# Low-profile metal-gear servo

**Who needs it**
- Builders of radio-control cars and aircraft who steer wheels or move flaps where a servo of usual height does not fit.
- They want metal gears at an entry price.

**Performance at 6 V**
- Stall torque 0.69 N·m, which is 7 kg at a 10 mm arm.
- Speed 400°/s without load.
- Holds 0.14 N·m for good.
- Draws no more than 9 W when stalled.

**Control**
- Analog. Runs on the receiver's 4.8 to 6 V.
- Pulses at 50 Hz. 900 to 2,100 µs give 60° each way, 600 to 2,400 µs about 90°; neutral is at 1,500 µs.
- Comes to rest at the commanded angle without hunting.
- A stray pulse must not drive it into damage.

**What it must fit**
- Frame opening 41.5 x 20.8 mm, entered from above with the lead attached.
- Frame screws of 3 mm on a 49.5 x 10 mm pattern.
- Output for the hobby's usual arms: 25-tooth spline, 5.9 mm across, 3.5 mm engaged, M3 screw. One arm with several rod holes is supplied fitted.
- Three-way receiver plug, 2.54 mm pitch, plus in the middle.

**Size and mass**
- Case no more than 34 mm high, without output shaft and arm.
- No more than 55 g.

**Environment**
- Dry use, with grit and vibration. IP40.

**Volume and cost**
- 50,000 a year.
- Factory cost no more than €9. Processes and suppliers are open.

The designer's answer:

## What 0.69 N·m asks of a small case

The arm's rod decides the loads. With the nearest rod hole 7.4 mm from the axis, a stalled servo pulls 690 / 7.4 = 93 N. The 0.14 N·m that it holds for good is 19 N there.

A brushed motor of 17 x 13 mm gives 6.1 mN·m stalled at 1.6 A and runs free at 13,000 rpm. Lead and bridge leave it 1.5 A and 5.7 mN·m. Taking 67% efficiency for the train, the ratio must be 690 / (5.7 x 0.67) = 181. Less 7% for drag, the speed is 13,000 x 0.93 / 181 = 67 rpm, or 400°/s. On these assumed losses both targets are just reached, so the ratio has no room either way.

## Folding the train over the motor

| Choice | Taken | Alternative, and why it loses |
|---|---|---|
| Motor | upright, 13 mm of height | lying, 17 mm: the case grows from 30.2 to 34.2 mm, and needs an angle gear |
| Gear axes | three, two of them shared | four centres in a row: 37.75 mm, plus motor and output wheel = 54 mm, in a 41.5 mm opening |
| Motor type | iron core | coreless: quicker, but dearer, and the calculated speed is reached without it |
| Case | moulded nylon | aluminium at the same walls: about 10 g more, 56 g in all, and milling on every unit |
| Output gear | pressed and sintered | cut from bar: two hobbings and a milled lug on every unit |

The last three choices serve the €9.

The four stages are 10:50, 12:48, 10:35 and 12:31. The first and third gears turn on a centre pin. The second turns above the motor, with an end pin pressed into it. Its wheel is a top hat over a bridge on the deck; the bridge covers the motor pinion and carries the pin. The output wheel has 31 teeth because a 32-tooth one, 8.3 mm in radius, would touch the end wall.

## Tooth loads pick the metals

At stall the last mesh carries 690 / 7.75 = 89 N. The third carries about 42 N, the second 13 N and the first under 4 N. So the fast wheels are brass and the third stage is quenched and tempered steel. The last mesh is case-hardened steel on hardened sintered steel. The die rounds the sintered roots to R0.3; I estimate 300 MPa there, still to be tested.

Except on the motor's pinion, each pinion's teeth are turned down at one end and pressed into a toothed hole in its wheel. This carries torque without a key. Before pressing, the wheel is hobbed on an arbor in the same hole, so its teeth run true within 0.04 mm.

The 2 mm pins sit in brass bushes of 5 x 1.2 mm. The most loaded one carries about 90 N, which is 90 / (5 x 1.2) = 15 MPa on the plastic. The bare pin would put 37 MPa on it.

## Holding the output shaft

Two 6 x 10 x 2.5 bearings stand 7.7 mm apart between centres. The lower one sits inside the output gear, on a post of the deck, so it adds no height. With the rod at the arm's top face:

- Upper: 93 x 15.75 / 7.7 + 25 N from the teeth = 215 N.
- Lower: 93 x 8.05 / 7.7 + 70 N = 167 N.

Their static rating is about 218 N.

## Lost motion and the control loop

The teeth's backlash, seen at the arm, is 0.37° from the last mesh, 0.25° from the third and 0.08° from the fast two: 0.7°. Pins and bearings add an estimated 0.3°. Backlash is therefore least, 0.05 mm, in the last mesh. That lets the centres close by 0.05 / (2 tan 20°) = 0.07 mm, and the moulded seats may lie 0.06 mm off. Whether the 0.01 mm left, with the play of pin and bush, takes up the runout of both gears is to be worked out.

A 5 kΩ potentiometer under the output measures the angle. Its split shaft springs against the flats of a socket in the gear, so it adds no play. It covers 220°, beyond the stops at ±95°.

## Ending the travel

A lug on the output wheel meets ribs under the cover's roof face to face. A slanted brace leads the push from each rib into the side wall. At stall the lug presses 690 / 5.8 = 119 N on about 1.9 mm², or 63 MPa. I estimate that a run-in at full speed at least doubles this, to 126 MPa; moist PA6-GF30 breaks at about 110 MPa. The board must therefore hold the command within 600 to 2,400 µs, stretching shorter pulses and cutting longer ones. It must also slow the motor before it gets there: the 5° left before the ribs pass in 5 / 400 = 0.0125 s at full speed, and pulses come only every 0.02 s. From which angle it must slow, and how hard, is to be worked out; whether it slows enough is to be tested.

## Pieces and processes

| Pieces | Material | Process, and what it asks |
|---|---|---|
| Gear cover, middle case, bottom cover | PA6-GF30 | injection moulded; 0.6° draft, 1.0 mm side walls |
| Output gear | sintered steel | pressed along its axis, sintered, tapped, hardened; bearing seats ground |
| Third pinion | 16MnCr5 | turned, hobbed, case-hardened, bore ground |
| Second pinion, third wheel | 42CrMo4 | turned, hobbed from tempered bar; the wheel's toothed hole broached |
| First pinion | phosphor bronze | turned, reamed, hobbed; runs on its pin |
| Motor pinion, first and hat wheel | brass | turned, hobbed; toothed holes of the wheels broached |
| Deck bush, three pin bushes | brass | turned, reamed |
| Horn (the arm) | acetal | injection moulded |
| Strain relief | NBR | compression moulded |
| Board; insulating film | FR4; PET | etched and placed; die-cut |

Bought: motor, potentiometer, bearings, pins, the third gear's bronze bush, screws, and the lead with its plug.

## Board and lead

The board lies under the motor, whose tags are soldered straight into it. Three 0.7 mm wires rise in a loop to the potentiometer. The lead's three 1.2 mm wires leave through a rubber strain relief with its middle only 2.2 mm above the base. The case is then meant to enter the frame tilted, lead first.

## Assembly and service

1. Push the bushes into deck and bridge. Slide the first gear under the bridge and press the centre pin through it; nothing then falls out when the case is turned over.
2. From below, fit the potentiometer, the motor, the strain relief and the board.
3. From above, fit the lower bearing, output gear, second gear and third gear, then the gear cover with its bushes and bearing.
4. Set neutral with the trimmer, add the bottom cover, and drive four 2 x 22 screws from below. They reach 5.2 mm into the gear cover.
5. Push on the horn and fit its screw.

The same screws hold both covers, so opening the gears also frees the bottom.

## Check against the brief

| Target | Verdict |
|---|---|
| 0.69 N·m, 400°/s | to be tested; calculated values equal the targets, with no margin |
| 0.14 N·m for good | to be tested; about 0.3 A, so 0.3² x 3.75 Ω = 0.3 W of heat |
| 9 W stalled | to be tested; 6 V x 1.5 A = 9 W, with no margin |
| 4.8 to 6 V, pulses, travel | to be tested on first boards |
| No hunting | to be tested; about 1.0° of lost motion as designed, and mould scatter may bring some units to 1.5°, where I expect hunting if the dead band is narrower. At 600 / 60 = 10 µs a degree, 1.5° is 15 µs, so the board's dead band must be 20 µs, or 2.0° wide: an arm that runs on through 1.5° of play stays inside it. This costs some accuracy, as the arm may rest 1.0° off the command; the buyer has still to say whether that is near enough. The loosest units must show whether the motor's own run-on still fits |
| Stray pulse | not met; the stop ribs are highly loaded, and a run-in at full speed may break them |
| Frame opening | case 41 x 20.2 mm fits; entry with the lead to be tested, estimated at 41.4 of 41.5 mm |
| Frame screws | met: 4.5 mm holes on 49.5 x 9.8 mm leave 3 mm screws on 49.5 x 10 mm at least 0.65 mm all round |
| Spline, M3, fitted arm, plug | met: 25 teeth, 5.9 mm across and 3.5 mm long; M3 thread 6 mm deep; arm with 12 rod holes; three ways at 2.54 mm, plus in the middle |
| Height | met: 30.2 of 34 mm |
| 55 g | met: 46 g |
| Vibration, IP40 | to be tested; the horn screw has a nylon locking patch, and the gap round the shaft is 0.3 mm |
| Grit | not met; finer grains can pass that gap into the upper bearing, which is open and must get a shield or seal |
| 50,000 a year | not shown; the processes suit such numbers, but cycle times, mould cavities and assembly time are to be worked out |
| €9 | not costed; iron-core motor, moulded case and sintered gear serve it, but parts and labour must be added up before release |

Still open:

- The upper bearing is at 215 of 218 N, so a rod joint standing above the horn overloads it at stall. A bearing with a higher static rating must take its place.
- There is no current limit, and a stalled motor turns 1.5² x 3.75 = 8.4 W into heat. It must not stay stalled at that current, so a timer on the board must let the drive exceed what 0.14 N·m takes for a few seconds only, then cut it back to that and keep hold of wheel or flap. That time, and when full drive may return, are to be found with a jammed horn.

One trade-off I accept: the horn screw's head stands 0.3 mm proud.

The model that follows shows the board as a bare plate, and its notes on the circuit don't have the stall timer, command limit and dead band yet; these change no shape in it. The slowing ahead of the ribs is not designed yet, and the model doesn't have it. I will not release the servo until all four work on first boards.

design.py (build123d, millimetres) builds the pieces and their assembly, and ends with product, the parts list, where each made piece names the folder of its shop programs. Its other words: bodies: what moves as one, the first standing still; joins: how the copies of a body hold; joints: a tree, each at 0 in the pose drawn; stops: copies that meet at the end of a range; couples: gears, screws, belts and cables; cables: drawn only; order: each copy with the way it comes from, and how far; show: about six seconds of the product at work; yearly: how many are made in a year; spec: the ratings, loads, sizes and flows of such a product; drives: what moves each axis; tools: tool points with their payload; tolerances: datums, sizes and fits that matter, by piece. Part 1 of 2:

FILE: design.py
"""Low-profile metal-gear hobby servo: analog, brushed motor, four spur stages, two ball bearings."""
import math
from collections import namedtuple

from build123d import *


# Case: x along it toward the output, heights from the floor
case_length, case_width, corner_r = 41, 20.2, 1.3  # at the lower seam, where it is widest
low_seam_z, deck_z, shoulder_z, roof_z = 3, 18, 24.4, 28.4
edge_r, foot_r, seam_break, draft, lead_in = 0.6, 0.4, 0.2, 0.6, 0.3
wall, roof, deck, floor, rib, inside_r = 1.0, 1.2, 1.5, 0.9, 0.8, 0.3
nose_x, nose_sweep, nose_slope, crest_r, shoulder_r = -19.9, 28, 48, 4.5, 0.3
ramp_width, ramp_foot_x, ramp_head_x = 6.6, -19.5, -11
boss_d, boss_z, boss_r = 16.8, 30.2, 1.4
dimple_x, dimple_d, dimple_depth = 1.2, 1.8, 0.1
lip_height, lip_play, lip_x, lip_length, lip_taper = 0.8, 0.05, 12, 5, 5
side_lug_x, side_lug_length, end_lug_y = 13.2, 1.6, 4.2

# Tabs: the mounting face of a standard-size servo
tab_span, tab_width, tab_z, tab_thickness, tab_r = 54.5, 19.4, 19, 2.6, 0.5
mount_pitch_x, mount_pitch_y, mount_d, mount_slot = 49.5, 9.8, 4.5, 2.8
tab_rib_width, tab_rib_height, tab_rib_end_x = 1.8, 0.8, 25

# Case screws, from below at the corners; they form their thread in the gear cover
screw_pitch_x, screw_pitch_y, screw_seat_z = 36, 15.2, 1.2
screw_d, screw_length, screw_head_d, screw_head_height = 2, 22, 3.2, 1
screw_clear_d, screw_pilot_d, screw_sink_d, pilot_top_z = 2.2, 1.7, 3.4, 23.7

# Gear train: 10:50, 12:48, 10:35 and 12:31 give 181:1
Gear = namedtuple("Gear", "module teeth shift backlash", defaults=(0,))
pressure_angle, shift = 20, 0.4
fast_backlash, slow_backlash, output_backlash = 0.07, 0.08, 0.05  # least in the last mesh, where it counts most at the horn
runout = 0.04  # of a wheel's teeth to its toothed hole
motor_pinion, first_wheel = Gear(0.3, 10, shift), Gear(0.3, 50, -shift, fast_backlash)
first_pinion, hat_wheel = Gear(0.3, 12, shift), Gear(0.3, 48, -shift, fast_backlash)
second_pinion, third_wheel = Gear(0.4, 10, shift), Gear(0.4, 35, -shift, slow_backlash)
third_pinion, output_wheel = Gear(0.5, 12, shift), Gear(0.5, 31, -shift, output_backlash)
output_root_r = 0.3  # the sintered wheel's roots are rounded in its die; the hob rounds the others
output_x = 11
centre_x = output_x - third_pinion.module * (third_pinion.teeth + output_wheel.teeth) / 2
motor_x = centre_x - motor_pinion.module * (motor_pinion.teeth + first_wheel.teeth) / 2

# Gear pins: the centre pin stands, the end pin turns with its steel pinion. Brass bushes spread their load, 15 MPa on the plastic at stall
pin_d = 2
pin_top_z, centre_pin_length, end_pin_length, pin_end_play = 27.5, 11, 7, 0.2
pin_press, running_bore, pin_lead_in = 0.01, pin_d + 0.03, 0.15  # p6 pins in H7 bores, and 0.02 of play where they run
seat_d, seat_length, seat_boss_d, seat_press = 5, 1.2, 7, 0.05  # seat_press holds for all that is pressed into plastic
seat_position, seat_band = 0.12, 0.04  # the moulds are trimmed until the seats that set the gears' centres hold this zone, and plus or minus this in size
bush_d, bush_length, bush_press = 3, 5, 0.02
bush_bore = pin_d + 0.02  # closer than running_bore, since the third gear's play shows at the horn
# The first wheel lies in a nest in the deck, and reaches under the bridge that carries the end pin over the motor pinion
nest_depth, nest_play, bridge_d, bridge_ceiling_z, window_offset = 0.5, 0.27, 7, 19.2, 1.1

# A pinion's teeth are turned down to a stub, which is pressed into a toothed hole in its wheel
# Pressing closes the bores of the first pinion and of the bush: both are sized last, with a ball, to running_bore and bush_bore H7
Pinion = namedtuple("Pinion", "gear length stub_length stub_d pilot_d bore lead_in proud", defaults=(0,))
first = Pinion(first_pinion, 3.1, 0.8, 3.8, 3.2, running_bore, 0.2)
second = Pinion(second_pinion, 4.25, 1.7, 4.3, 3.4, pin_d, lead_in)
third = Pinion(third_pinion, 5.4, 2, 6.3, 5.3, bush_d, lead_in, proud=0.2)  # its stub is the thrust hub, and keeps the wheel's teeth off the end pin's bush
stub_press, edge_break = 0.04, 0.1
motor_pinion_z, motor_pinion_length, motor_pinion_bore = 17.5, 1.5, 1.45
hat_face, hat_d, hat_room_d = 1.2, 9.6, 7.5

# The gears float by the end play between their thrust faces; the wheel gap is what is left when two have floated toward each other
end_play, wheel_gap, grease = 0.2, 0.35, 0.05
ceiling_z = deck_z - deck
thrust_z = ceiling_z + seat_length
first_z = thrust_z + grease
hat_z = first_z + first.stub_length + end_play + wheel_gap
third_top_z = first_z + first.length + grease + third.length
second_z = first_z + first.length + third.length - second.length
bridge_z = second_z - grease
pin_boss_z = thrust_z + first.length + third.length + end_play
hat_height = second_z + second.stub_length - hat_z

Bearing = namedtuple("Bearing", "bore outside width ring")
bearing = Bearing(6, 10, 2.5, 0.55)  # MR106, open
output_z, output_face, output_play = 19.1, 4.7, 0.15
upper_z, collar_z, shoulder_d, post_foot_d, ring_relief = 26.8, 26.7, 6.6, 7, 0.2
shaft_shoulder_z = upper_z - output_play
upper_seat_d, lower_seat_d = bearing.bore - 0.007, bearing.outside + 0.009  # g5 and G6: the gear slides in, with no force through the balls
spline_teeth, spline_d, spline_root_d, spline_land, spline_press = 25, 5.9, 5.3, 0.15, 0.05  # the 25T servo spline
spline_length, shaft_top_z, shaft_hole_d = 3.5, 34.1, 6.6
tap_d, tap_drill_d, tap_depth, tap_drill_depth = 3, 2.5, 6, 6.9  # M3
drive_depth, drive_flats, drive_play, post_bore = 3, 2, 0.2, 3.2
boss_core_d, boss_core_width, boss_core_arcs = 13.6, 1.4, ((0, 170), (180, 60))  # middle and angle of each arc
# Pulses of 900 to 2100 us command 60 degrees each way, and 600 to 2400 us about 90; the stops lie beyond, and take an overshoot at full speed
travel, stop_angle = 90, 95
lug_width, lug_reach, lug_height, stop_rib, stop_length = 2.4, 6.4, 2.4, 1.6, 2.8
brace_angle, brace_length = 40, 8
wheel_top_z = output_z + output_face

# Horn
horn_d, horn_thickness, horn_top_z, horn_hub_d = 20.6, 2, 36.1, 9
horn_row_radius, horn_hole_pitch, horn_hole_d = 7.4, 3.5, 1.5
horn_recess_d = 5.7
horn_web, horn_clear_d, horn_root_r = 0.8, 3.2, 0.6
pocket_inner_d, pocket_outer_d, pocket_depth, pocket_rib, pocket_count = 7.1, 9.1, 0.9, 0.5, 8
horn_angle = 2 * 360 / spline_teeth
horn_z = shaft_top_z - spline_length
horn_screw_length, horn_screw_head_d, horn_screw_head_height = 6, 5, 1.5

# Motor, potentiometer, board and lead
motor_d, motor_length, motor_shaft_d, motor_play = 17, 13, 1.5, 0.04
well_depth, well_wrap, well_play = 7, 3, 0.1
peg_radius, peg_d, peg_length, peg_hole_d = 5.5, 1.5, 1, 1.6  # one peg clocks the motor and takes its torque
motor_nose_d, motor_nose_length, motor_tail_d, motor_tail_length = 4.2, 0.9, 4.5, 0.9
armature_d, armature_length, commutator_d, commutator_length, motor_end = 11.4, 6.5, 3, 2.5, 1.2
tag_pitch, tag_width, tag_thickness, tag_length = 12.4, 1, 0.3, 1.6
pot_length, pot_width, pot_height, pot_play = 11, 9.2, 4.6, 0.15
pot_spigot_d, pot_spigot_length, pot_spigot_play, pot_ear_d, pot_ear, pot_ear_hole_d = 4.4, 0.9, 0.04, 3.6, 1, 1.9
pot_shaft_d, pot_slit, pot_slit_depth, drive_bite = 3, 0.6, 6, 0.04
pot_tag_x, pot_tag_pitch, pot_tag_length = 14, 2.2, 1.2
pot_screw_pitch, pot_screw_d, pot_screw_length, pot_screw_head_d, pot_screw_head_height = 12.9, 1.7, 5, 3, 1.1
pot_pilot_d, pot_pilot_depth, pot_boss_d = 1.4, 4.6, 3.4
pot_z = ceiling_z - pot_play
pot_ear_z = pot_z - pot_height + pot_ear
film_length, film_width, film_r, film_hole_d, film_thickness = 16, 11, 4, 4.8, 0.2
board_length, board_width, board_thickness, board_corner = 32.6, 16, 0.8, 3
board_hole_d, tag_hole_d, wire_hole_d, lead_pad_x, pot_pad_x, pad_pitch = 5.2, 1.3, 0.9, 14, 11.7, 2.2
board_top_z = ceiling_z - motor_length - film_thickness
board_z = board_top_z - board_thickness
ledge_x, ledge_width, ledge_reach, board_play, fence_play = 7.5, 1.2, 0.7, 0.15, 0.1
# The lead leaves so low that the case, tilted lead first, passes the standard frame opening of 41.5 x 20.8
lead_z, wire_d, pot_wire_d, pot_loop_x, pot_loop_r = 2.2, 1.2, 0.7, 6, 2.3
relief_width, relief_flange, relief_rim, relief_sleeve, relief_play = 6.2, 0.8, 0.5, 3.5, 0.1
relief_height, relief_squeeze = 2 * (lead_z - floor), 0.4
plug_length, plug_width, plug_height, plug_pitch, contact_width = 14, 7.8, 2.6, 2.54, 0.9  # the three-way receiver plug
coil_x, coil_y, coil_straight, coil_r = 8, 14.3, 17, 5.2  # the lead lies coiled behind the case

ON_BASE = (Align.CENTER, Align.CENTER, Align.MIN)
HANGING = (Align.CENTER, Align.CENTER, Align.MAX)


def tan(angle):
    return math.tan(math.radians(angle))


def polar(radius, angle):
    return radius * math.cos(math.radians(angle)), radius * math.sin(math.radians(angle))


def level(z):
    return Plane.XY.offset(z)


def underside(z):
    """A level plane that faces down."""
    return Plane((0, 0, z), x_dir=(1, 0, 0), z_dir=(0, 0, -1))


def seat(d, depth, lead):
    """Cuts a flat-bottomed seat with a lead-in at each current location."""
    Hole(d / 2, depth)
    Cone(d / 2, d / 2 + lead, lead, align=HANGING, mode=Mode.SUBTRACT)


def lean(z):
    """How far the draft has drawn the case's outside in at this height."""
    return abs(z - low_seam_z) * tan(draft)


def inside_x(z):
    return case_length / 2 - lean(z) - wall


def inside_y(z):
    return case_width / 2 - lean(z) - wall


def case_outline(z):
    with BuildSketch() as outline:
        RectangleRounded(case_length - 2 * lean(z), case_width - 2 * lean(z), corner_r - lean(z))
    return level(z) * outline.sketch


def room_outline(z, block_r):
    """The inside of the case, with a block in each corner round the screw."""
    block = 10
    with BuildSketch() as outline:
        Rectangle(2 * inside_x(z), 2 * inside_y(z))
        with GridLocations(screw_pitch_x + block - 2 * block_r, screw_pitch_y + block - 2 * block_r, 2, 2):
            RectangleRounded(block, block, block_r, mode=Mode.SUBTRACT)
        fillet([v for v in outline.vertices() if abs(v.X) > inside_x(z) - 0.01 or abs(v.Y) > inside_y(z) - 0.01], wall / 2)
    return level(z) * outline.sketch


def room(mouth_z, end_z, block_r):
    """The drafted inside of a case part, rounded at its closed end."""
    with BuildPart() as inside:
        loft([room_outline(mouth_z, block_r), room_outline(end_z, block_r + abs(end_z - mouth_z) * tan(draft))], ruled=True)
        fillet(inside.edges().group_by(Axis.Z)[-1 if end_z > mouth_z else 0], inside_r)
    return inside.part


def nose_cut(inset):
    """What the nose lacks: two swept facets down to the shoulder, and the ramp between them. The inset gives the inside."""
    rise, reach = 8, 15
    with BuildPart() as cut:
        for side in (1, -1):
            inward = Vector(*polar(1, -side * nose_sweep))
            foot = inset * tan(nose_slope / 2)
            with BuildSketch(Plane((nose_x, side * ramp_width / 2, shoulder_z), x_dir=inward, z_dir=inward.cross(Vector(0, 0, 1)))):
                Polygon((-reach, -inset), (foot, -inset), (foot + rise / tan(nose_slope), rise - inset), (-reach, rise - inset), align=None)
            extrude(amount=reach, both=True)
        slope = (roof_z - shoulder_z) / (ramp_head_x - ramp_foot_x)
        foot = ramp_foot_x + inset * math.tan(math.atan(slope) / 2)
        with BuildSketch(Plane.XZ), Locations((foot, shoulder_z - inset)):
            Polygon((-reach, 0), (0, 0), (rise / slope, rise), (-reach, rise), align=None)
        extrude(amount=ramp_width / 2 + min(inset, wall), both=True)
    return cut.part


def tab_outline():
    """One tab, with two holes that open to its end."""
    root = inside_x(tab_z) + 0.1
    with BuildSketch() as tab:
        with Locations((root, 0)):
            Rectangle(tab_span / 2 - root, tab_width, align=(Align.MIN, Align.CENTER))
        fillet(tab.vertices().group_by(Axis.X)[-1], tab_r)
        with Locations((mount_pitch_x / 2, 0)), GridLocations(0, mount_pitch_y, 1, 2):
            Circle(mount_d / 2, mode=Mode.SUBTRACT)
            Rectangle(mount_d, mount_slot, align=(Align.MIN, Align.CENTER), mode=Mode.SUBTRACT)
    return level(tab_z) * tab.sketch


def make_gear_cover():
    under_roof, seat_top = roof_z - roof, upper_z + bearing.width
    with BuildPart() as cover:
        extrude(case_outline(deck_z), roof_z - deck_z, taper=draft)
        add(nose_cut(0), mode=Mode.SUBTRACT)
        top = cover.faces().sort_by(Axis.Z)[-1]
        fillet([e for e in top.edges() if e.center().X < ramp_head_x and ramp_width / 2 + 1 < abs(e.center().Y) < case_width / 2 - 1], crest_r)
        fillet([e for e in cover.edges() if e.center().Z > roof_z - 0.01 and abs(e.center().Y) > case_width / 2 - edge_r and e.length > case_width], edge_r)
        fillet(cover.edges().filter_by_position(Axis.Z, shoulder_z - 0.01, shoulder_z + 0.01).sort_by(Axis.X)[0], shoulder_r)
        # Bearing boss and dimple
        with Locations((output_x, 0, under_roof)):
            Cylinder(boss_d / 2, boss_z - under_roof, align=ON_BASE)
        fillet(cover.edges().group_by(Axis.Z)[-1], boss_r)
        with Locations((dimple_x, 0, roof_z)):
            Hole(dimple_d / 2, dimple_depth)
        # Tabs, each with a low rib
        for turn in (0, 180):
            extrude(Rot(0, 0, turn) * tab_outline(), tab_thickness)
        with BuildPart() as ribs:
            with BuildSketch(level(tab_z + tab_thickness)):
                SlotOverall(2 * tab_rib_end_x, tab_rib_width)
            extrude(amount=tab_rib_height)
            fillet(ribs.edges().group_by(Axis.Z)[-1], tab_r)
        # Gear room
        add(room(deck_z, under_roof, screw_d) - nose_cut(roof), mode=Mode.SUBTRACT)
        # Pilot holes, which go on as coring at the output end
        with Locations(underside(deck_z)), GridLocations(screw_pitch_x, screw_pitch_y, 2, 2):
            CounterSinkHole(screw_pilot_d / 2, screw_clear_d / 2, pilot_top_z - deck_z, 60)
        with BuildSketch(level(pilot_top_z)), Locations((screw_pitch_x / 2, 0)), GridLocations(0, screw_pitch_y, 1, 2):
            Circle(screw_pilot_d / 2)
        extrude(amount=under_roof - pilot_top_z, taper=2 * draft, mode=Mode.SUBTRACT)
        # Bearing pocket in a collar, which bears on the outer ring only, and the coring of its boss
        with Locations(underside(collar_z)), Locations((output_x, 0)):
            Cylinder((boss_core_d - boss_core_width) / 2 - edge_break, under_roof - collar_z, align=HANGING)
            seat(bearing.outside - seat_press, seat_top - collar_z, lead_in)
            Hole(bearing.outside / 2 - bearing.ring, seat_top + ring_relief - collar_z)
            Hole(shaft_hole_d / 2, boss_z - deck_z)
        with BuildSketch(level(under_roof)):
            for middle, arc in boss_core_arcs:
                SlotArc(CenterArc((output_x, 0), boss_core_d / 2, middle - arc / 2, arc), boss_core_width)
        extrude(amount=boss_z - roof - under_roof, mode=Mode.SUBTRACT)
        # Two angle ribs meet the output's lug face to face: one leg takes the thrust, and a brace leads it past the third wheel into the wall; the other ties it to the wall
        rib_start, rib_end, rib_z = bearing.outside / 2 + lead_in, inside_y(under_roof) + wall / 2, wheel_top_z + output_play + wheel_gap
        with BuildSketch(level(rib_z)):
            with Locations(Location((output_x, 0), stop_angle)), Locations((rib_start, lug_width / 2)):
                Rectangle(stop_rib, stop_length, align=Align.MIN)
                Rectangle(rib_end - rib_start + edge_break, stop_rib, align=Align.MIN)
                with Locations(Location((0, stop_length), -brace_angle)):
                    Rectangle(stop_rib, brace_length, align=Align.MIN)
            mirror(about=Plane.XZ)
            Rectangle(case_length, 2 * rib_end, mode=Mode.INTERSECT)
        extrude(amount=under_roof - rib_z)
        # Seats of the pins' bushes
        with Locations(underside(pin_boss_z)), Locations((centre_x, 0), (motor_x, 0)):
            Cylinder(seat_boss_d / 2, under_roof - pin_boss_z, align=HANGING)
            seat(seat_d - seat_press, seat_length, pin_lead_in)
            Hole(pin_d / 2 + pin_lead_in, pin_top_z + pin_end_play - pin_boss_z)
    return cover.part


def window_outline():
    """The bridge's opening toward the first wheel. It goes on through the deck, so that the mould's core can form it."""
    with BuildSketch() as window, Locations((motor_x, 0)):
        Circle(bridge_d / 2 + 0.1)
        with Locations((window_offset, 0)):
            Rectangle(bridge_d, 2 * bridge_d, align=(Align.MIN, Align.CENTER), mode=Mode.INTERSECT)
    return level(ceiling_z) * window.sketch


def notch(height):
    """For the strain relief, upward or downward from the lower seam."""
    with BuildPart() as cut:
        with BuildSketch(level(low_seam_z)), Locations((case_length / 2 - wall / 2, 0)):
            Rectangle(2 * wall, relief_width)
        extrude(amount=height, taper=draft)
    return cut.part


def make_middle_case():
    well_r = (motor_d + well_play) / 2
    with BuildPart() as case:
        extrude(case_outline(low_seam_z), deck_z - low_seam_z, taper=draft)
        chamfer(case.edges().group_by(Axis.Z)[-1], seam_break / 2)
        # All within the walls
        add(room(low_seam_z, ceiling_z, screw_d), mode=Mode.SUBTRACT)
        in_wall_x, in_wall_y = inside_x(ceiling_z) + wall / 2, inside_y(ceiling_z) + wall / 2
        # Motor well: a bulkhead, a rib opposite, a pad under the centre pin, and the peg
        with BuildSketch(underside(ceiling_z)), Locations((motor_x, 0)):
            RegularPolygon(well_r + wall, 8, major_radius=False, rotation=22.5)
            with Locations((-well_wrap, 0)):
                Rectangle(motor_d, 2 * in_wall_y, align=(Align.MIN, Align.CENTER), mode=Mode.INTERSECT)
            Rectangle(in_wall_x + motor_x, wall, align=(Align.MAX, Align.CENTER))
        extrude(amount=well_depth, taper=draft)
        with Locations((centre_x, 0, ceiling_z)):
            Cylinder(seat_boss_d / 2, wall, align=HANGING)
        with Locations((motor_x, 0, ceiling_z)):
            Cone(well_r + well_depth * tan(draft), well_r, well_depth, align=HANGING, mode=Mode.SUBTRACT)
        with Locations((motor_x, 0, ceiling_z - well_depth)):
            Cone(well_r + lead_in, well_r, lead_in, align=ON_BASE, mode=Mode.SUBTRACT)
        with Locations((motor_x - peg_radius, 0, ceiling_z)):
            Cylinder(peg_d / 2, peg_length, align=HANGING)
        chamfer(case.edges(Select.LAST).group_by(Axis.Z)[0], lead_in)
        # Potentiometer pocket: two ribs, and two bosses for its ears, tied to the walls
        with BuildSketch(underside(ceiling_z)), Locations((output_x, 0)), GridLocations(pot_length + 2 * pot_play + rib, 0, 2, 1):
            Rectangle(rib, 2 / 3 * pot_width)
        extrude(amount=pot_height / 2)
        for side in (1, -1):
            with BuildSketch(underside(ceiling_z)), Locations(Location((output_x, side * pot_screw_pitch / 2), side * 90)):
                Circle(pot_boss_d / 2)
                Rectangle(in_wall_y - pot_screw_pitch / 2, 2 * rib, align=(Align.MIN, Align.CENTER))
            extrude(amount=ceiling_z - pot_ear_z, taper=draft)
        with Locations(underside(pot_ear_z)), Locations((output_x, 0)), GridLocations(0, pot_screw_pitch, 1, 2):
            CounterSinkHole(pot_pilot_d / 2, pot_screw_d / 2, pot_pilot_depth, 60)
        # Ledges for the board, each with a fence that centres it, and the notch for the lead
        ledge_y = board_width / 2 - ledge_reach - (ceiling_z - board_top_z) * tan(draft)
        with BuildSketch(underside(ceiling_z)), Locations((ledge_x, 0)), GridLocations(0, ledge_y + in_wall_y, 1, 2):
            Rectangle(ledge_width, in_wall_y - ledge_y)
        extrude(amount=ceiling_z - board_top_z, taper=draft)
        fence_y, fence_back = board_width / 2 + fence_play, inside_y(low_seam_z) - fence_play
        with BuildSketch(Plane.YZ.offset(ledge_x)):
            Polygon((fence_y, board_top_z), (fence_y, board_z + lead_in), (fence_y + lead_in, board_z), (fence_back, board_z),
                    (fence_back, low_seam_z), (in_wall_y, low_seam_z), (in_wall_y, board_top_z), align=None)
            mirror(about=Plane.YZ)
        extrude(amount=rib / 2, both=True)
        add(notch(lead_z + relief_height / 2 - low_seam_z), mode=Mode.SUBTRACT)
        # Lips that locate the gear cover
        with BuildSketch(level(deck_z)):
            with GridLocations(2 * lip_x, 2 * (inside_y(deck_z) - lip_play) - rib, 2, 2):
                Rectangle(lip_length, rib)
            with GridLocations(2 * (inside_x(deck_z) - lip_play) - rib, 0, 2, 1):
                Rectangle(rib, 2 * lip_length)
        extrude(amount=lip_height, taper=lip_taper)
        # Post for the lower bearing, with a flat where the first wheel passes
        post_top, nest_r = output_z + bearing.width - ring_relief, tip_d(first_wheel) / 2 + nest_play
        with BuildPart() as post:
            with Locations((output_x, 0, deck_z)):
                Cylinder(post_foot_d / 2, output_z - deck_z, align=ON_BASE)
                Cylinder((bearing.bore + seat_press) / 2, post_top - deck_z, align=ON_BASE)
            chamfer(post.edges().group_by(Axis.Z)[-1], lead_in)
            split(bisect_by=Plane.YZ.offset(centre_x + nest_r + grease))
        # It is bored for the potentiometer's shaft, and centres its spigot
        with Locations(underside(ceiling_z)), Locations((output_x, 0)):
            seat(pot_spigot_d + pot_spigot_play, pot_spigot_length, lead_in)
            Hole(post_bore / 2, post_top - ceiling_z)
        # Bridge over the motor pinion, with the seat of the end pin's bush
        with BuildSketch(level(deck_z)), Locations((motor_x, 0)):
            Circle(bridge_d / 2)
        extrude(amount=bridge_z - deck_z, taper=draft)
        with Locations((motor_x, 0, bridge_z)):
            seat(seat_d - seat_press, seat_length, pin_lead_in)
            Hole(pin_d / 2 + pin_lead_in, bridge_z - pin_top_z + end_pin_length + pin_end_play)
        with Locations(underside(ceiling_z)), Locations((motor_x, 0)):
            CounterSinkHole((motor_nose_d + motor_play) / 2, motor_nose_d / 2 + lead_in, bridge_ceiling_z - ceiling_z, 90)
        extrude(window_outline(), bridge_ceiling_z - ceiling_z, taper=draft, mode=Mode.SUBTRACT)
        # Nest of the first wheel, and seat of the centre pin's bush
        with Locations((centre_x, 0, deck_z)):
            Cylinder(nest_r, nest_depth, align=HANGING, mode=Mode.SUBTRACT)
        with Locations((centre_x, 0, deck_z - nest_depth)):
            seat(seat_d - seat_press, deck - nest_depth, pin_lead_in)
        # Passages of the case screws
        with Locations(underside(low_seam_z)), GridLocations(screw_pitch_x, screw_pitch_y, 2, 2):
            CounterSinkHole(screw_clear_d / 2, screw_clear_d / 2 + lead_in, deck_z - low_seam_z, 90)
    return case.part


def make_bottom_cover():
    with BuildPart() as cover:
        extrude(case_outline(low_seam_z), -low_seam_z, taper=draft)
        fillet(cover.edges().group_by(Axis.Z)[0], foot_r)
        chamfer(cover.edges().group_by(Axis.Z)[-1], seam_break)
        # All within the walls
        add(room(low_seam_z, floor, screw_sink_d / 2 + rib), mode=Mode.SUBTRACT)
        with Locations(underside(0)), GridLocations(screw_pitch_x, screw_pitch_y, 2, 2):
            CounterBoreHole(screw_clear_d / 2, screw_sink_d / 2, screw_seat_z, low_seam_z)
        # Rests that back the board, which hangs on the motor's tags
        rest = inside_y(low_seam_z) - board_width / 2 + ledge_reach
        with BuildSketch(level(floor)):
            with Locations((ledge_x, 0)), GridLocations(0, 2 * inside_y(low_seam_z) - rest + wall / 2, 1, 2):
                Rectangle(rib, rest + wall / 2)
            with Locations((ledge_reach - board_length / 2, 0)):
                Rectangle(inside_x(low_seam_z) + wall / 2 + ledge_reach - board_length / 2, rib, align=(Align.MAX, Align.CENTER))
        extrude(amount=board_z - board_play - floor)
        add(notch(floor - low_seam_z), mode=Mode.SUBTRACT)
        # Lugs that locate it in the middle case
        lug_x, lug_y = inside_x(low_seam_z) - lip_play, inside_y(low_seam_z) - lip_play
        for grow, top in ((wall / 2, low_seam_z), (0, low_seam_z + lip_height)):
            with BuildSketch(level(floor)):
                with GridLocations(2 * side_lug_x, 2 * lug_y - rib + grow, 2, 2):
                    Rectangle(side_lug_length, rib + grow)
                with GridLocations(2 * lug_x - rib + grow, 2 * end_lug_y, 2, 2):
                    Rectangle(rib + grow, rib)
            extrude(amount=top - floor)
        chamfer(cover.edges().group_by(Axis.Z)[-1], seam_break)
    return cover.part


def tip_d(gear):
    return gear.module * (gear.teeth + 2 + 2 * gear.shift)


def root_d(gear):
    return gear.module * (gear.teeth - 2.5 + 2 * gear.shift)


def base_d(gear):
    return gear.module * gear.teeth * math.cos(math.radians(pressure_angle))


def half_tooth(gear, radius):
    """Half the angle that an involute tooth takes at this radius."""
    pitch, here = math.radians(pressure_angle), math.acos(min(1, base_d(gear) / 2 / radius))
    thickness = math.pi / 2 + 2 * gear.shift * math.tan(pitch) - gear.backlash / gear.module
    return math.degrees(thickness / gear.teeth + math.tan(pitch) - pitch - math.tan(here) + here)


def gear_outline(gear, root_r=0):
    """Involute teeth, the first on +x."""
    root, tip, step = root_d(gear) / 2, tip_d(gear) / 2, 360 / gear.teeth
    start = max(root, base_d(gear) / 2)
    radii = [start + (tip - start) * share for share in (0, 0.4, 1)]
    with BuildSketch() as outline:
        with BuildLine():
            for angle in (k * step for k in range(gear.teeth)):
                for side in (-1, 1):
                    flank = [polar(r, angle + side * half_tooth(gear, r)) for r in radii]
                    ThreePointArc(*flank)
                    if root < start:
                        Line(polar(root, angle + side * half_tooth(gear, root)), flank[0])
                CenterArc((0, 0), tip, angle - half_tooth(gear, tip), 2 * half_tooth(gear, tip))
                CenterArc((0, 0), root, angle + half_tooth(gear, root), step - 2 * half_tooth(gear, root))
        make_face()
        if root_r:
            fillet([v for v in outline.vertices() if math.hypot(v.X, v.Y) < root + 0.01], root_r)
    return outline.sketch


def serration(teeth, *flank):
    """Corners of a ring of teeth. flank: from the root outward, a radius and half the tooth's angle there."""
    corners = [(radius, -half) for radius, half in flank] + list(flank[::-1])
    return [polar(radius, k * 360 / teeth + angle) for k in range(teeth) for radius, angle in corners]


def stub_socket(pinion, crest=0):
    """It grips the stub's tips and flanks; its own tips are eased to clear the root fillets. crest: stock for rounding the floors of its grooves."""
    gear, inner, outer = pinion.gear, pinion.pilot_d / 2, (pinion.stub_d - stub_press) / 2
    ease, half = gear.module / 4, half_tooth(gear, outer)
    return serration(gear.teeth, (inner, half_tooth(gear, inner) + math.degrees(ease / 2 / inner)),
                     (inner + ease, half_tooth(gear, inner + ease)), (outer, half), (outer + crest, half / 3))


def spline_corners(under=0):
    land = math.degrees(spline_land / spline_d)
    return serration(spline_teeth, ((spline_root_d - under) / 2, 180 / spline_teeth - land), ((spline_d - under) / 2, land))


def bore_through(bore, length):
    """With a lead-in at each end."""
    for end in (underside(0), level(length)):
        with Locations(end):
            CounterSinkHole(bore / 2, bore / 2 + pin_lead_in, length, 90)


def stub_hole(pinion, top):
    """The toothed hole in a wheel, with a lead-in on the side that the pinion enters. Its outer diameter centres the wheel."""
    with BuildPart() as hole:
        with BuildSketch():
            Polygon(*stub_socket(pinion, edge_break), align=None)
            Circle((pinion.stub_d - stub_press) / 2, mode=Mode.INTERSECT)
        extrude(amount=top)
        with Locations((0, 0, top)):
            Cone(pinion.pilot_d / 2 - edge_break, pinion.pilot_d / 2 + pinion.lead_in, pinion.lead_in + edge_break, align=HANGING)
    return hole.part


def make_pinion(pinion):
    # It stands on its stub
    with BuildPart() as part:
        Cylinder(pinion.stub_d / 2, pinion.stub_length, align=ON_BASE)
        chamfer(part.edges().group_by(Axis.Z)[0], pinion.lead_in)
        with Locations((0, 0, pinion.stub_length)):
            Cylinder(tip_d(pinion.gear) / 2 + 0.1, pinion.length - pinion.stub_length, align=ON_BASE)
        extrude(gear_outline(pinion.gear), pinion.length, mode=Mode.INTERSECT)
        bore_through(pinion.bore, pinion.length)
    return part.part


def wheel_thickness(pinion):
    return pinion.stub_length - pinion.proud


def make_wheel(gear, pinion):
    # A flat wheel, which seats on its pinion's shoulder
    with BuildPart() as wheel:
        extrude(gear_outline(gear), wheel_thickness(pinion))
        add(stub_hole(pinion, wheel_thickness(pinion)), mode=Mode.SUBTRACT)
    return wheel.part


def make_motor_pinion():
    # Its bore is 0.05 under the motor's knurled shaft, and its teeth are chamfered to find the first wheel's
    with BuildPart() as pinion:
        Cylinder(tip_d(motor_pinion) / 2 + edge_break, motor_pinion_length, align=ON_BASE)
        chamfer(pinion.edges().group_by(Axis.Z)[-1], lead_in + edge_break)
        extrude(gear_outline(motor_pinion), motor_pinion_length, mode=Mode.INTERSECT)
        Hole(motor_pinion_bore / 2, motor_pinion_length)
    return pinion.part


def make_first_wheel():
    return make_wheel(first_wheel, first)


def make_first_pinion():
    return make_pinion(first)


def make_hat_wheel():
    # Hollow, to pass over the bridge
    with BuildPart() as hat:
        extrude(gear_outline(hat_wheel), hat_face)
        Cylinder(hat_d / 2, hat_height, align=ON_BASE)
        chamfer(hat.edges().group_by(Axis.Z)[-1], lead_in)
        Hole(hat_room_d / 2, second_z - hat_z)
        add(stub_hole(second, hat_height), mode=Mode.SUBTRACT)
    return hat.part


def make_second_pinion():
    return make_pinion(second)


def make_third_wheel():
    return make_wheel(third_wheel, third)


def make_third_pinion():
    return make_pinion(third)


def make_brass_bush(bore):
    with BuildPart() as bush:
        Cylinder(seat_d / 2, seat_length, align=ON_BASE)
        chamfer(bush.edges().group_by(Axis.Z)[0], edge_break)
        with Locations((0, 0, seat_length)):
            CounterSinkHole(bore / 2, bore / 2 + pin_lead_in, seat_length, 90)
    return bush.part


def make_deck_bush():
    # The centre pin is pressed into it
    return make_brass_bush(pin_d)


def make_pin_bush():
    # A pin's end slips into it, or runs in it
    return make_brass_bush(running_bore)


def drive_outline(grow=0):
    """The socket for the potentiometer's shaft: close across the flats, with play along them."""
    with BuildSketch() as outline:
        Circle((pot_shaft_d + drive_play) / 2 + grow)
        Rectangle(2 * pot_shaft_d, drive_flats + 2 * grow, mode=Mode.INTERSECT)
    return outline.sketch


def drive_socket(z):
    """With its lead-in, upward from this height."""
    with BuildPart() as socket:
        extrude(level(z) * drive_outline(), drive_depth)
        loft([level(z) * drive_outline(lead_in), level(z + 2 * lead_in) * drive_outline()], ruled=True)
    return socket.part


def lug_outline():
    with BuildSketch() as outline:
        Circle(lug_reach)
        Rectangle(2 * lug_reach, lug_width, align=(Align.MIN, Align.CENTER), mode=Mode.INTERSECT)
    return outline.sketch


def make_output_gear():
    # It stands on its wheel
    height, recess = shaft_top_z - output_z, bearing.width + ring_relief
    with BuildPart() as gear:
        Cylinder(shoulder_d / 2, shaft_shoulder_z - output_z, align=ON_BASE)
        Cylinder(upper_seat_d / 2, height - spline_length - edge_break, align=ON_BASE)
        extrude(gear_outline(output_wheel, output_root_r), output_face)
        # The lug that meets the cover's stops
        extrude(level(output_face) * lug_outline(), lug_height)
        # The 25T servo spline
        with BuildSketch(level(height)):
            Polygon(*spline_corners(), align=None)
        extrude(amount=-spline_length - edge_break)
        # Seat of the lower bearing, whose floor bears on the outer ring only
        with Locations(underside(0)):
            seat(lower_seat_d, bearing.width, lead_in)
            Hole(bearing.outside / 2 - bearing.ring, recess)
        # Socket for the potentiometer, and thread for the horn's screw
        add(drive_socket(recess), mode=Mode.SUBTRACT)
        with Locations((0, 0, height)):
            Hole(tap_drill_d / 2, tap_drill_depth)
            Hole(tap_d / 2, tap_depth)
    return gear.part


def make_horn():
    """It stands on its hub."""
    height = horn_top_z - horn_z
    with BuildPart() as horn:
        with BuildSketch(level(height - horn_thickness)):
            Circle(horn_d / 2)
        extrude(amount=horn_thickness, taper=draft)
        fillet(horn.edges().group_by(Axis.Z)[-1], lead_in)
        with Locations((0, 0, height - horn_thickness)):
            Cone(horn_hub_d / 2 - (height - horn_thickness) * tan(draft), horn_hub_d / 2, height - horn_thickness, align=HANGING)
        fillet(horn.edges(Select.LAST).group_by(Axis.Z)[-1].sort_by(SortBy.LENGTH)[0], horn_root_r)
        with Locations((0, 0, height)):
            CounterBoreHole(horn_clear_d / 2, horn_recess_d / 2, height - spline_length - horn_web, height)
            with PolarLocations(horn_row_radius, 4), GridLocations(0, horn_hole_pitch, 1, 3):
                Hole(horn_hole_d / 2, horn_thickness)
        with BuildSketch(level(height)):
            Circle(pocket_outer_d / 2)
            Circle(pocket_inner_d / 2, mode=Mode.SUBTRACT)
            with PolarLocations(pocket_inner_d / 2, pocket_count):
                Rectangle(pocket_inner_d / 2, pocket_rib, mode=Mode.SUBTRACT)
        extrude(amount=-pocket_depth, mode=Mode.SUBTRACT)
        # Socket for the 25T servo spline, a push fit with a lead-in
        with BuildSketch():
            Polygon(*spline_corners(spline_press), align=None)
        extrude(amount=spline_length, mode=Mode.SUBTRACT)
        Cone(spline_d / 2 + edge_break, spline_root_d / 2 - edge_break, 2 * lead_in, align=ON_BASE, mode=Mode.SUBTRACT)
    return horn.part


def lead_slot():
    with BuildSketch() as slot:
        SlotOverall(3 * wire_d + relief_play / 2, wire_d + relief_play / 2)
    return Plane.YZ * slot.sketch


def make_strain_relief():
    # Along x, from the inside of the end wall, which it holds between flange and sleeve. It is drawn free: the bottom cover squeezes it onto the wires
    with BuildPart() as relief:
        with BuildSketch(Plane.YZ):
            Rectangle(relief_width - relief_play, relief_height + relief_squeeze)
        extrude(amount=wall + relief_play)
        for x, length, taper in ((0, -relief_flange, 0), (wall + relief_play, relief_sleeve, 1)):
            with BuildSketch(Plane.YZ.offset(x)):
                RectangleRounded(relief_width + 2 * relief_rim, relief_height + relief_squeeze, relief_rim)
            extrude(amount=length, taper=taper)
        extrude(lead_slot(), 2 * relief_sleeve, both=True, mode=Mode.SUBTRACT)
    return relief.part


def make_insulating_film():
    # Between the motor's end and the board; it fits between the tags
    with BuildPart() as film:
        with BuildSketch():
            RectangleRounded(film_length, film_width, film_r)
            Circle(film_hole_d / 2, mode=Mode.SUBTRACT)
        extrude(amount=film_thickness)
    return film.part


def make_board():
    # Parts lie on +z, which faces the bottom cover
    with BuildPart() as board:
        with BuildSketch() as outline:
            Rectangle(board_length, board_width)
            chamfer(outline.vertices(), board_corner)
            with Locations((motor_x, 0)):
                Circle(board_hole_d / 2, mode=Mode.SUBTRACT)
                with GridLocations(0, tag_pitch, 1, 2):
                    Circle(tag_hole_d / 2, mode=Mode.SUBTRACT)
            with Locations((lead_pad_x, 0), (pot_pad_x, 0)), GridLocations(0, pad_pitch, 1, 3):
                Circle(wire_hole_d / 2, mode=Mode.SUBTRACT)
        extrude(amount=board_thickness)
    return board.part


# Bought parts
def make_motor_can():
    """Can, magnets and end cap as one; front face on z = 0."""
    with BuildPart() as can:
        Cylinder(motor_d / 2, motor_length, align=HANGING)
        fillet(can.edges().group_by(Axis.Z)[-1], edge_r)
        Cylinder(motor_nose_d / 2, motor_nose_length, align=ON_BASE)
        with Locations((0, 0, -motor_length)):
            Cylinder(motor_tail_d / 2, motor_tail_length, align=HANGING)
            with GridLocations(0, tag_pitch, 1, 2):
                Box(tag_width, tag_thickness, tag_length, align=HANGING)
        Hole(motor_shaft_d / 2 + 0.02, motor_length)
        with Locations((0, 0, -motor_length / 2)):
            Cylinder(armature_d / 2 + 0.2, motor_length - 2 * motor_end, mode=Mode.SUBTRACT)
        with Locations((-peg_radius, 0)):
            Cylinder(peg_hole_d / 2, peg_length + edge_break, align=HANGING, mode=Mode.SUBTRACT)
    return can.part


def make_motor_rotor():
    """Shaft, three-pole armature and commutator."""
    with BuildPart() as shaft:
        with Locations((0, 0, grease - motor_length)):
            Cylinder(motor_shaft_d / 2, motor_length - grease + motor_pinion_z + motor_pinion_length - ceiling_z, align=ON_BASE)
        chamfer(shaft.edges().group_by(Axis.Z)[-1], edge_break)
        with BuildSketch(level(-motor_end - wall)):
            Circle(armature_d / 2)
            with PolarLocations(commutator_d / 2, 3):
                Rectangle(armature_d, wall, align=(Align.MIN, Align.CENTER), mode=Mode.SUBTRACT)
        extrude(amount=-armature_length)
        with Locations((0, 0, motor_end + grease - motor_length)):
            Cylinder(commutator_d / 2, commutator_length, align=ON_BASE)
    return shaft.part


def make_pot_body():
    """Front face on z = 0, with a spigot; two ears at its back."""
    with BuildPart() as body:
        with BuildSketch():
            RectangleRounded(pot_length, pot_width, wall)
        extrude(amount=-pot_height)
        Cylinder(pot_spigot_d / 2, pot_spigot_length, align=ON_BASE)
        with BuildSketch(level(-pot_height)):
            SlotCenterToCenter(pot_screw_pitch, pot_ear_d, rotation=90)
            with GridLocations(0, pot_screw_pitch, 1, 2):
                Circle(pot_ear_hole_d / 2, mode=Mode.SUBTRACT)
        extrude(amount=pot_ear)
        with Locations((0, 0, pot_spigot_length)):
            Hole(pot_shaft_d / 2 + 0.02, pot_spigot_length + pot_height - wall)
        with Locations((pot_tag_x - output_x, 0, -pot_height)), GridLocations(0, pot_tag_pitch, 1, 3):
            Box(tag_thickness, tag_width, pot_tag_length, align=HANGING)
    return body.part


def make_pot_shaft():
    """Its split end, 2.2 across the flats when free, is drawn nearly closed. It springs against the socket, so no motion is lost, and lets the gear float."""
    flats_z, flat = output_z + bearing.width - ring_relief - pot_z, drive_flats / 2 + drive_bite
    bottom, top = wall + grease - pot_height, flats_z + drive_depth
    with BuildPart() as shaft:
        with Locations((0, 0, bottom)):
            Cylinder(pot_shaft_d / 2, top - bottom, align=ON_BASE)
        chamfer(shaft.edges().group_by(Axis.Z)[-1], lead_in)
        with BuildSketch(Plane.YZ):
            Polygon((flat, flats_z), (pot_shaft_d, flats_z), (pot_shaft_d, top), (flat - ring_relief, top), (flat, top - 2 * lead_in), align=None)
            mirror(about=Plane.YZ)
            with Locations((0, top)):
                Rectangle(pot_slit, pot_slit_depth, align=(Align.CENTER, Align.MAX))
        extrude(amount=pot_shaft_d, both=True, mode=Mode.SUBTRACT)
    return shaft.part


def make_ring(bore, outside, width):
    with BuildPart() as ring:
        Cylinder(outside / 2, width, align=ON_BASE)
        Hole(bore / 2, width)
        chamfer(ring.edges().filter_by(GeomType.CIRCLE), edge_break)
    return ring.part


def make_inner_ring():
    return make_ring(bearing.bore, bearing.bore + 2 * bearing.ring, bearing.width)


def make_outer_ring():
    """With the balls and their cage."""
    return make_ring(bearing.bore + 2 * bearing.ring + 0.06, bearing.outside, bearing.width)


def make_pin(length):
    with BuildPart() as pin:
        Cylinder((pin_d + pin_press) / 2, length, align=ON_BASE)
        chamfer(pin.edges().filter_by(GeomType.CIRCLE), pin_d / 10)
    return pin.part


def make_screw(d, length, head_d, head_height):
    """Pan head with a cross recess; it bears on z = 0."""
    with BuildPart() as screw:
        Cylinder(head_d / 2, head_height, align=ON_BASE)
        fillet(screw.edges().group_by(Axis.Z)[-1], 0.7 * head_height)
        Cylinder(d / 2, length, align=HANGING)
        chamfer(screw.edges().group_by(Axis.Z)[0], lead_in)
        for plane in (Plane.XZ, Plane.YZ):
            with BuildSketch(plane), Locations((0, head_height)):
                Trapezoid(1.1 * d, 0.75 * head_height, 56, rotation=180, align=(Align.CENTER, Align.MIN))
            extrude(amount=0.12 * d, both=True, mode=Mode.SUBTRACT)
    return screw.part


def make_plug():
    """Along x, from the end where the wires enter."""
    with BuildPart() as plug:
        Box(plug_length, plug_width, plug_height, align=(Align.MIN, Align.CENTER, Align.MIN))
        chamfer(plug.edges().filter_by(Axis.X).group_by(Axis.Z)[-1], edge_r)
        with Locations((plug_length, 0, plug_height / 2)), GridLocations(0, plug_pitch, 1, 3):
            Box(plug_length / 2, contact_width, contact_width, align=(Align.MAX, Align.CENTER, Align.CENTER), mode=Mode.SUBTRACT)
    return plug.part


def meshing(gear, angle, mate, toward):
    """The angle at which the mate's teeth fall into those of the gear; toward: where the mate lies."""
    return (toward + 180 - 180 / mate.teeth - (angle - toward) * gear.teeth / mate.teeth) % (360 / mate.teeth)

third_angle = meshing(output_wheel, 0, third_pinion, 180)
second_angle = meshing(third_wheel, third_angle, second_pinion, 180)
first_angle = meshing(hat_wheel, second_angle, first_pinion, 0)
motor_angle = meshing(first_wheel, first_angle, motor_pinion, 180)
pin_bush_places = [(centre_x, pin_boss_z + seat_length, 180), (motor_x, pin_boss_z + seat_length, 180), (motor_x, bridge_z - seat_length, 0)]
relief_x = inside_x(lead_z) - relief_play / 2

if __name__ == "__main__":
    case_screw = make_screw(screw_d, screw_length, screw_head_d, screw_head_height)
    pot_screw = make_screw(pot_screw_d, pot_screw_length, pot_screw_head_d, pot_screw_head_height)
    pin_bush = make_pin_bush()
    assembly = Compound(children=[
        Location((0, 0, 0)) * make_middle_case(),  # Middle case-1
        Location((0, 0, 0)) * make_gear_cover(),  # Gear cover-1
        Location((0, 0, 0)) * make_bottom_cover(),  # Bottom cover-1
        *[Location((x * screw_pitch_x / 2, y * screw_pitch_y / 2, screw_seat_z), (180, 0, 0)) * case_screw for x in (-1, 1) for y in (-1, 1)],  # Case screw
        Location((motor_x, 0, ceiling_z)) * make_motor_can(),  # Motor can-1
        Location((motor_x, 0, ceiling_z)) * make_motor_rotor(),  # Motor rotor-1
        Location((motor_x, 0, motor_pinion_z), (0, 0, motor_angle)) * make_motor_pinion(),  # Motor pinion-1
        Location((centre_x, 0, ceiling_z)) * make_deck_bush(),  # Deck bush-1
        *[Location((x, 0, z), (turn, 0, 0)) * pin_bush for x, z, turn in pin_bush_places],  # Pin bush
        Location((centre_x, 0, pin_top_z - centre_pin_length)) * make_pin(centre_pin_length),  # Centre pin-1
        Location((motor_x, 0, pin_top_z - end_pin_length)) * make_pin(end_pin_length),  # End pin-1
        Location((centre_x, 0, first_z), (0, 0, first_angle)) * make_first_wheel(),  # First wheel-1
        Location((centre_x, 0, first_z), (0, 0, first_angle)) * make_first_pinion(),  # First pinion-1
        Location((motor_x, 0, hat_z), (0, 0, second_angle)) * make_hat_wheel(),  # Hat wheel-1
        Location((motor_x, 0, second_z), (0, 0, second_angle)) * make_second_pinion(),  # Second pinion-1
        Location((centre_x, 0, third_top_z - third.proud), (180, 0, -third_angle)) * make_third_wheel(),  # Third wheel-1
        Location((centre_x, 0, third_top_z), (180, 0, -third_angle)) * make_third_pinion(),  # Third pinion-1
        Location((centre_x, 0, third_top_z - (third.length + bush_length) / 2)) * make_ring(bush_bore, bush_d + bush_press, bush_length),  # Bush-1
        Location((output_x, 0, output_z)) * make_output_gear(),  # Output gear-1
        Location((output_x, 0, output_z)) * make_inner_ring(),  # Lower inner ring-1
        Location((output_x, 0, output_z)) * make_outer_ring(),  # Lower outer ring-1
        Location((output_x, 0, upper_z)) * make_inner_ring(),  # Upper inner ring-1
        Location((output_x, 0, upper_z)) * make_outer_ring(),  # Upper outer ring-1
        Location((output_x, 0, horn_z), (0, 0, horn_angle)) * make_horn(),  # Horn-1
        Location((output_x, 0, shaft_top_z + horn_web)) * make_screw(tap_d, horn_screw_length, horn_screw_head_d, horn_screw_head_height),  # Horn screw-1
        Location((output_x, 0, pot_z)) * make_pot_body(),  # Potentiometer body-1
        Location((output_x, 0, pot_z)) * make_pot_shaft(),  # Potentiometer shaft-1
        *[Location((output_x, y * pot_screw_pitch / 2, pot_z - pot_height), (180, 0, 0)) * pot_screw for y in (-1, 1)],  # Potentiometer screw
        Location((motor_x, 0, board_top_z)) * make_insulating_film(),  # Insulating film-1
        Location((0, 0, board_top_z), (180, 0, 0)) * make_board(),  # Board-1
        Location((relief_x, 0, lead_z)) * make_strain_relief(),  # Strain relief-1
        Location((coil_x, coil_y, 0)) * make_plug(),  # Plug-1
    ])


def lead_way(k):
    """Wire k (-1, 0, 1) of the lead: from its pad, along under the board, through the strain relief, twice round the coil, into the plug."""
    y, r = k * wire_d, coil_r - k * wire_d
    out_x, far_x, middle_y = relief_x + wall + relief_sleeve + relief_play, coil_x + coil_straight, coil_y + coil_r
    lap = [((far_x + r, middle_y), (0, 1)), ((far_x, middle_y + r), (-1, 0)), ((coil_x, middle_y + r), (-1, 0)), ((coil_x - r, middle_y), (0, -1)), ((coil_x, middle_y - r), (1, 0)), ((far_x, middle_y - r), (1, 0))]
    heights = (5, 4.6, 4.2, 3.9, 3.6, 3.4, 2.6, 1.7, 0.7, 0.7, plug_height / 2)
    return [
        ["case", [lead_pad_x, k * pad_pitch, board_z], [0.8, -0.2 * k, -0.55]],
        ["case", [board_length / 2, k * (pad_pitch + 2 * wire_d) / 3, board_z - wire_d / 2], [1, -0.25 * k, 0]],
        ["case", [relief_x - relief_flange, y, lead_z], [1, 0, 0]],
        ["case", [out_x, y, lead_z], [1, 0, 0]],
        ["case", [out_x + r, coil_r, lead_z], [0, 1, 0]],
        *[["case", [*at, z], [*way, 0]] for (at, way), z in zip(2 * lap, heights)],
    ]


def pot_way(k):
    """Wire k of the potentiometer, with a loop that lets the board be lifted out."""
    y, top = k * pot_tag_pitch, pot_z - pot_height - pot_tag_length
    low = top - 2 * pot_loop_r
    return [
        ["case", [pot_tag_x, y, top], [-1, 0, 0]],
        ["case", [pot_loop_x, y, top], [-1, 0, 0]],
        ["case", [pot_loop_x - pot_loop_r, y, top - pot_loop_r], [0, 0, -1]],
        ["case", [pot_loop_x, y, low], [1, 0, 0]],
        ["case", [pot_pad_x - (low - board_top_z), y, low], [1, 0, 0]],
        ["case", [pot_pad_x, k * pad_pitch, board_top_z], [0, 0, -1]],
    ]


def screw_thread(d, pitch, length):
    return [{"male": True, "d": d, "pitch": pitch, "from": [0, 0, 0], "to": [0, 0, -length]}]


def held_seat(x, z, d):
    return {"at": [x, 0, z], "d": d, "size": [-seat_band, seat_band], "position": seat_position}


def hobbed_true(gear, pinion, top):
    """A wheel's teeth are cut on an arbor in its toothed hole."""
    return {"datums": [[root_d(gear) / 2 - wall, 0, 0], [(pinion.stub_d - stub_press) / 2, 0, top - 2 * pinion.lead_in]],
            "features": [{"at": [tip_d(gear) / 2, 0, lead_in], "position": runout}]}


def hinge(name, body, x):
    return {"name": name, "type": "hinge", "on": "case", "moves": body, "at": [x, 0, deck_z], "axis": [0, 0, 1]}


UP, DOWN = [0, 0, 1], [0, 0, -1]
seam_point = [0, inside_y(deck_z) + wall / 2, deck_z]
case_plastic = {"material": "PA6-GF30", "finish": "#2a2a2c plastic"}
brass = {"material": "brass C360", "finish": "brass"}
bronze = {"material": "phosphor bronze", "finish": "bronze"}
# The third stage is cut from quenched and tempered bar, which yields at 800 MPa
tempered_steel = {"material": "alloy steel 42CrMo4", "finish": "steel"}
motor = {"bought": "brushed DC motor 17 x 13, 6 V 1.6 A stalled, 13000 rpm, 6.1 mN m, knurled 1.5 shaft, one locating hole", "material": "steel"}
pot = {"bought": "servo potentiometer 5 kohm linear 0.05 W, 220 deg, with spigot and two ears, 3 mm split shaft with two flats"}
ball_bearing = {"bought": "ball bearing MR106 6x10x2.5, open", "material": "bearing steel 100Cr6", "finish": "steel"}


def rod_pull(angle):
    """The stalled motor's pull on a rod in the middle hole of one row of the horn."""
    x, y = polar(horn_row_radius, angle)
    return {"on": "Horn-1", "newtons": round(690 / horn_row_radius), "way": [*polar(1, angle + 90), 0], "at": [output_x + x, y, horn_top_z]}


product = {
    "name": "Low-profile metal-gear servo",
    "yearly": 50000,
    "pieces": {
        "Gear cover": {"folder": "gear_cover", **case_plastic},
        "Middle case": {"folder": "middle_case", **case_plastic},
        "Bottom cover": {"folder": "bottom_cover", **case_plastic},
        "Horn": {"folder": "horn", "material": "acetal (POM)", "finish": "#2a2a2c plastic"},
        "Motor pinion": {"folder": "motor_pinion", **brass},
        "First wheel": {"folder": "first_wheel", **brass},
        "First pinion": {"folder": "first_pinion", **bronze},
        "Hat wheel": {"folder": "hat_wheel", **brass},
        "Second pinion": {"folder": "second_pinion", **tempered_steel},
        "Third wheel": {"folder": "third_wheel", **tempered_steel},
        "Third pinion": {"folder": "third_pinion", "material": "case-hardening steel 16MnCr5", "finish": "steel"},
        "Output gear": {"folder": "output_gear", "material": "sintered steel", "finish": "steel"},
        "Deck bush": {"folder": "deck_bush", **brass},
        "Pin bush": {"folder": "pin_bush", **brass},
        "Board": {"folder": "board", "material": "FR4", "finish": "green plastic"},
        "Insulating film": {"folder": "insulating_film", "material": "PET", "finish": "white plastic"},
        "Strain relief": {"folder": "strain_relief", "material": "rubber NBR", "finish": "black rubber"},
        "Motor can": {**motor, "finish": "zinc steel", "grams": 10.5},
        "Motor rotor": {**motor, "finish": "steel", "grams": 4},
        "Potentiometer body": {**pot, "material": "PBT-GF30", "finish": "dark green plastic", "grams": 1.1},
        "Potentiometer shaft": {**pot, "material": "acetal (POM)", "finish": "black plastic", "grams": 0.2},
        "Upper inner ring": {**ball_bearing, "grams": 0.2},
        "Upper outer ring": {**ball_bearing, "grams": 0.4},
        "Lower inner ring": {**ball_bearing, "grams": 0.2},
        "Lower outer ring": {**ball_bearing, "grams": 0.4},
        "Bush": {"bought": "oil-filled sintered bronze bush 2x3x5, ball-sized after pressing", "material": "sintered bronze", "finish": "bronze", "grams": 0.13},
        "Centre pin": {"bought": "hardened and ground dowel pin 2x11, p6", "material": "bearing steel 100Cr6", "finish": "steel", "grams": 0.27},
        "End pin": {"bought": "hardened and ground dowel pin 2x7, p6", "material": "bearing steel 100Cr6", "finish": "steel", "grams": 0.17},
        "Case screw": {"bought": "thread-forming pan head screw for plastics 2x22, cross recess", "material": "steel", "finish": "zinc steel", "grams": 0.5, "threads": screw_thread(screw_d, -0.6, screw_length)},
        "Potentiometer screw": {"bought": "thread-forming pan head screw for plastics 1.7x5, cross recess", "material": "steel", "finish": "zinc steel", "grams": 0.12, "threads": screw_thread(pot_screw_d, -0.55, pot_screw_length)},
        "Horn screw": {"bought": "small pan head screw M3x6 with a nylon locking patch, cross recess", "material": "steel", "finish": "nickel", "grams": 0.5, "threads": screw_thread(tap_d, 0.5, horn_screw_length)},
        "Plug": {"bought": "DC plug of the servo lead, three-way 2.54 mm, keyed: power input 6 V 3 A and signal", "material": "PA6", "finish": "black plastic", "grams": 0.5},
    },
    "tolerances": {
        "Middle case": {
            "datums": [seam_point, [centre_x, 0, ceiling_z + seat_length / 2], [output_x + (bearing.bore + seat_press) / 2, 0, output_z + bearing.width / 2]],
            "features": [held_seat(centre_x, ceiling_z + seat_length / 2, seat_d - seat_press), held_seat(motor_x, bridge_z - seat_length / 2, seat_d - seat_press),
                         held_seat(motor_x, ceiling_z + motor_nose_length / 2, motor_nose_d + motor_play), held_seat(output_x, output_z + bearing.width / 2, bearing.bore + seat_press)]},
        "Gear cover": {
            "datums": [seam_point, [centre_x, 0, pin_boss_z + seat_length / 2], [output_x, 0, upper_z + bearing.width / 2]],
            "features": [*[held_seat(x, pin_boss_z + seat_length / 2, seat_d - seat_press) for x in (centre_x, motor_x)],
                         {"at": [output_x, 0, upper_z + bearing.width / 2], "d": bearing.outside - seat_press, "size": [-seat_press, seat_press], "position": seat_position}]},
        "First wheel": hobbed_true(first_wheel, first, wheel_thickness(first)),
        "Hat wheel": hobbed_true(hat_wheel, second, hat_height),
        "Third wheel": hobbed_true(third_wheel, third, wheel_thickness(third)),
    },
    "bodies": {
        "case": ["Middle case-1"],
        # The two bearing rings are a slide fit on the gear, and turn with it by friction alone
        "output": ["Output gear-1", "Lower outer ring-1", "Upper inner ring-1", "Potentiometer shaft-1", "Horn-1", "Horn screw-1"],
        "third gear": ["Third wheel-1", "Third pinion-1", "Bush-1"],
        "second gear": ["Hat wheel-1", "Second pinion-1", "End pin-1"],
        "first gear": ["First wheel-1", "First pinion-1"],
        "rotor": ["Motor rotor-1", "Motor pinion-1"],
    },
    "joins": [
        ["Motor pinion-1", "Motor rotor-1", "press"],
        ["First pinion-1", "First wheel-1", "press"],
        ["Second pinion-1", "Hat wheel-1", "press"],
        ["Third pinion-1", "Third wheel-1", "press"],
        ["Bush-1", "Third pinion-1", "press"],
        ["Horn-1", "Output gear-1", "press"],
        # The split shaft's leaves press with about 3 N each, so it slides along the socket with about 1 N
        ["Potentiometer shaft-1", "Output gear-1", "press"],
        # Both pins are also shut in between blind seats
        ["Centre pin-1", "Deck bush-1", "press"],
        ["End pin-1", "Second pinion-1", "press"],
        # These six are a push fit that only centres; shoulders and gears shut them in
        ["Deck bush-1", "Middle case-1", "press"],
        ["Pin bush-1", "Gear cover-1", "press"],
        ["Pin bush-2", "Gear cover-1", "press"],
        ["Pin bush-3", "Middle case-1", "press"],
        ["Lower inner ring-1", "Middle case-1", "press"],
        ["Upper outer ring-1", "Gear cover-1", "press"],
        # A spot of glue keeps the motor in its well; the film is self-adhesive
        ["Motor can-1", "Middle case-1", "glue"],
        ["Insulating film-1", "Motor can-1", "glue"],
        ["Board-1", "Motor can-1", "solder"],
    ],
    "joints": [
        {**hinge("output", "output", output_x), "range": [-travel, travel]},
        hinge("third gear", "third gear", centre_x),
        hinge("second gear", "second gear", motor_x),
        hinge("first gear", "first gear", centre_x),
        hinge("rotor", "rotor", motor_x),
    ],
    "stops": [{"joint": "output", "at": end, "between": ["Output gear-1", "Gear cover-1"]} for end in (-stop_angle, stop_angle)],
    # The power runs from the rotor to the output; the train is listed from the controlled axis back
    "couples": [
        {"follows": "third gear", "drive": "output", "ratio": -output_wheel.teeth / third_pinion.teeth, "between": ["Third pinion-1", "Output gear-1"]},
        {"follows": "second gear", "drive": "third gear", "ratio": -third_wheel.teeth / second_pinion.teeth, "between": ["Second pinion-1", "Third wheel-1"]},
        {"follows": "first gear", "drive": "second gear", "ratio": -hat_wheel.teeth / first_pinion.teeth, "between": ["First pinion-1", "Hat wheel-1"]},
        {"follows": "rotor", "drive": "first gear", "ratio": -first_wheel.teeth / motor_pinion.teeth, "between": ["Motor pinion-1", "First wheel-1"]},
    ],
    # Lead and bridge leave the motor 1.5 A: 5.7 mN m x 181 x 67% = 0.69 N m stalled; 13000 rpm, less 7% for the train's drag, / 181 = 400 degrees a second
    "drives": [{"joint": "output", "by": ["Motor can-1", "Motor rotor-1"], "rated": 0.14, "peak": 0.69, "speed": 400, "brake": False}],
    "tools": [{"on": "Horn-1", "at": rod_pull(horn_angle)["at"], "payload_kg": 7}],
    # Supply: 4.8 to 6 V from the receiver, 1.5 A stalled, by the lead's red and brown wires to J1.
    # Logic rail: 3.3 V, 2 mA from the regulator U3 to the comparators U1, the gates U2 and the potentiometer.
    # Motor: bridge Q1 to Q4, 5 A MOSFETs, interlocked and with resistors that hold them off; the tags are soldered into the board at M1.
    # Potentiometer: three wires to the pads RV1; its wiper goes to U1. The trimmer RV2 sets neutral before the bottom cover goes on.
    # Command: 900 to 2100 us at 50 Hz for 60 degrees each way, by the orange wire and R1 to U2. Without pulses the bridge is off.
    "cables": [
        *[{"d": wire_d, "finish": colour, "through": lead_way(k)} for k, colour in ((-1, "#5a3420 plastic"), (0, "#c0281e plastic"), (1, "#e8801a plastic"))],
        *[{"d": pot_wire_d, "finish": colour, "through": pot_way(k)} for k, colour in ((-1, "#5a3420 plastic"), (0, "#2a50c0 plastic"), (1, "#c0281e plastic"))],
    ],
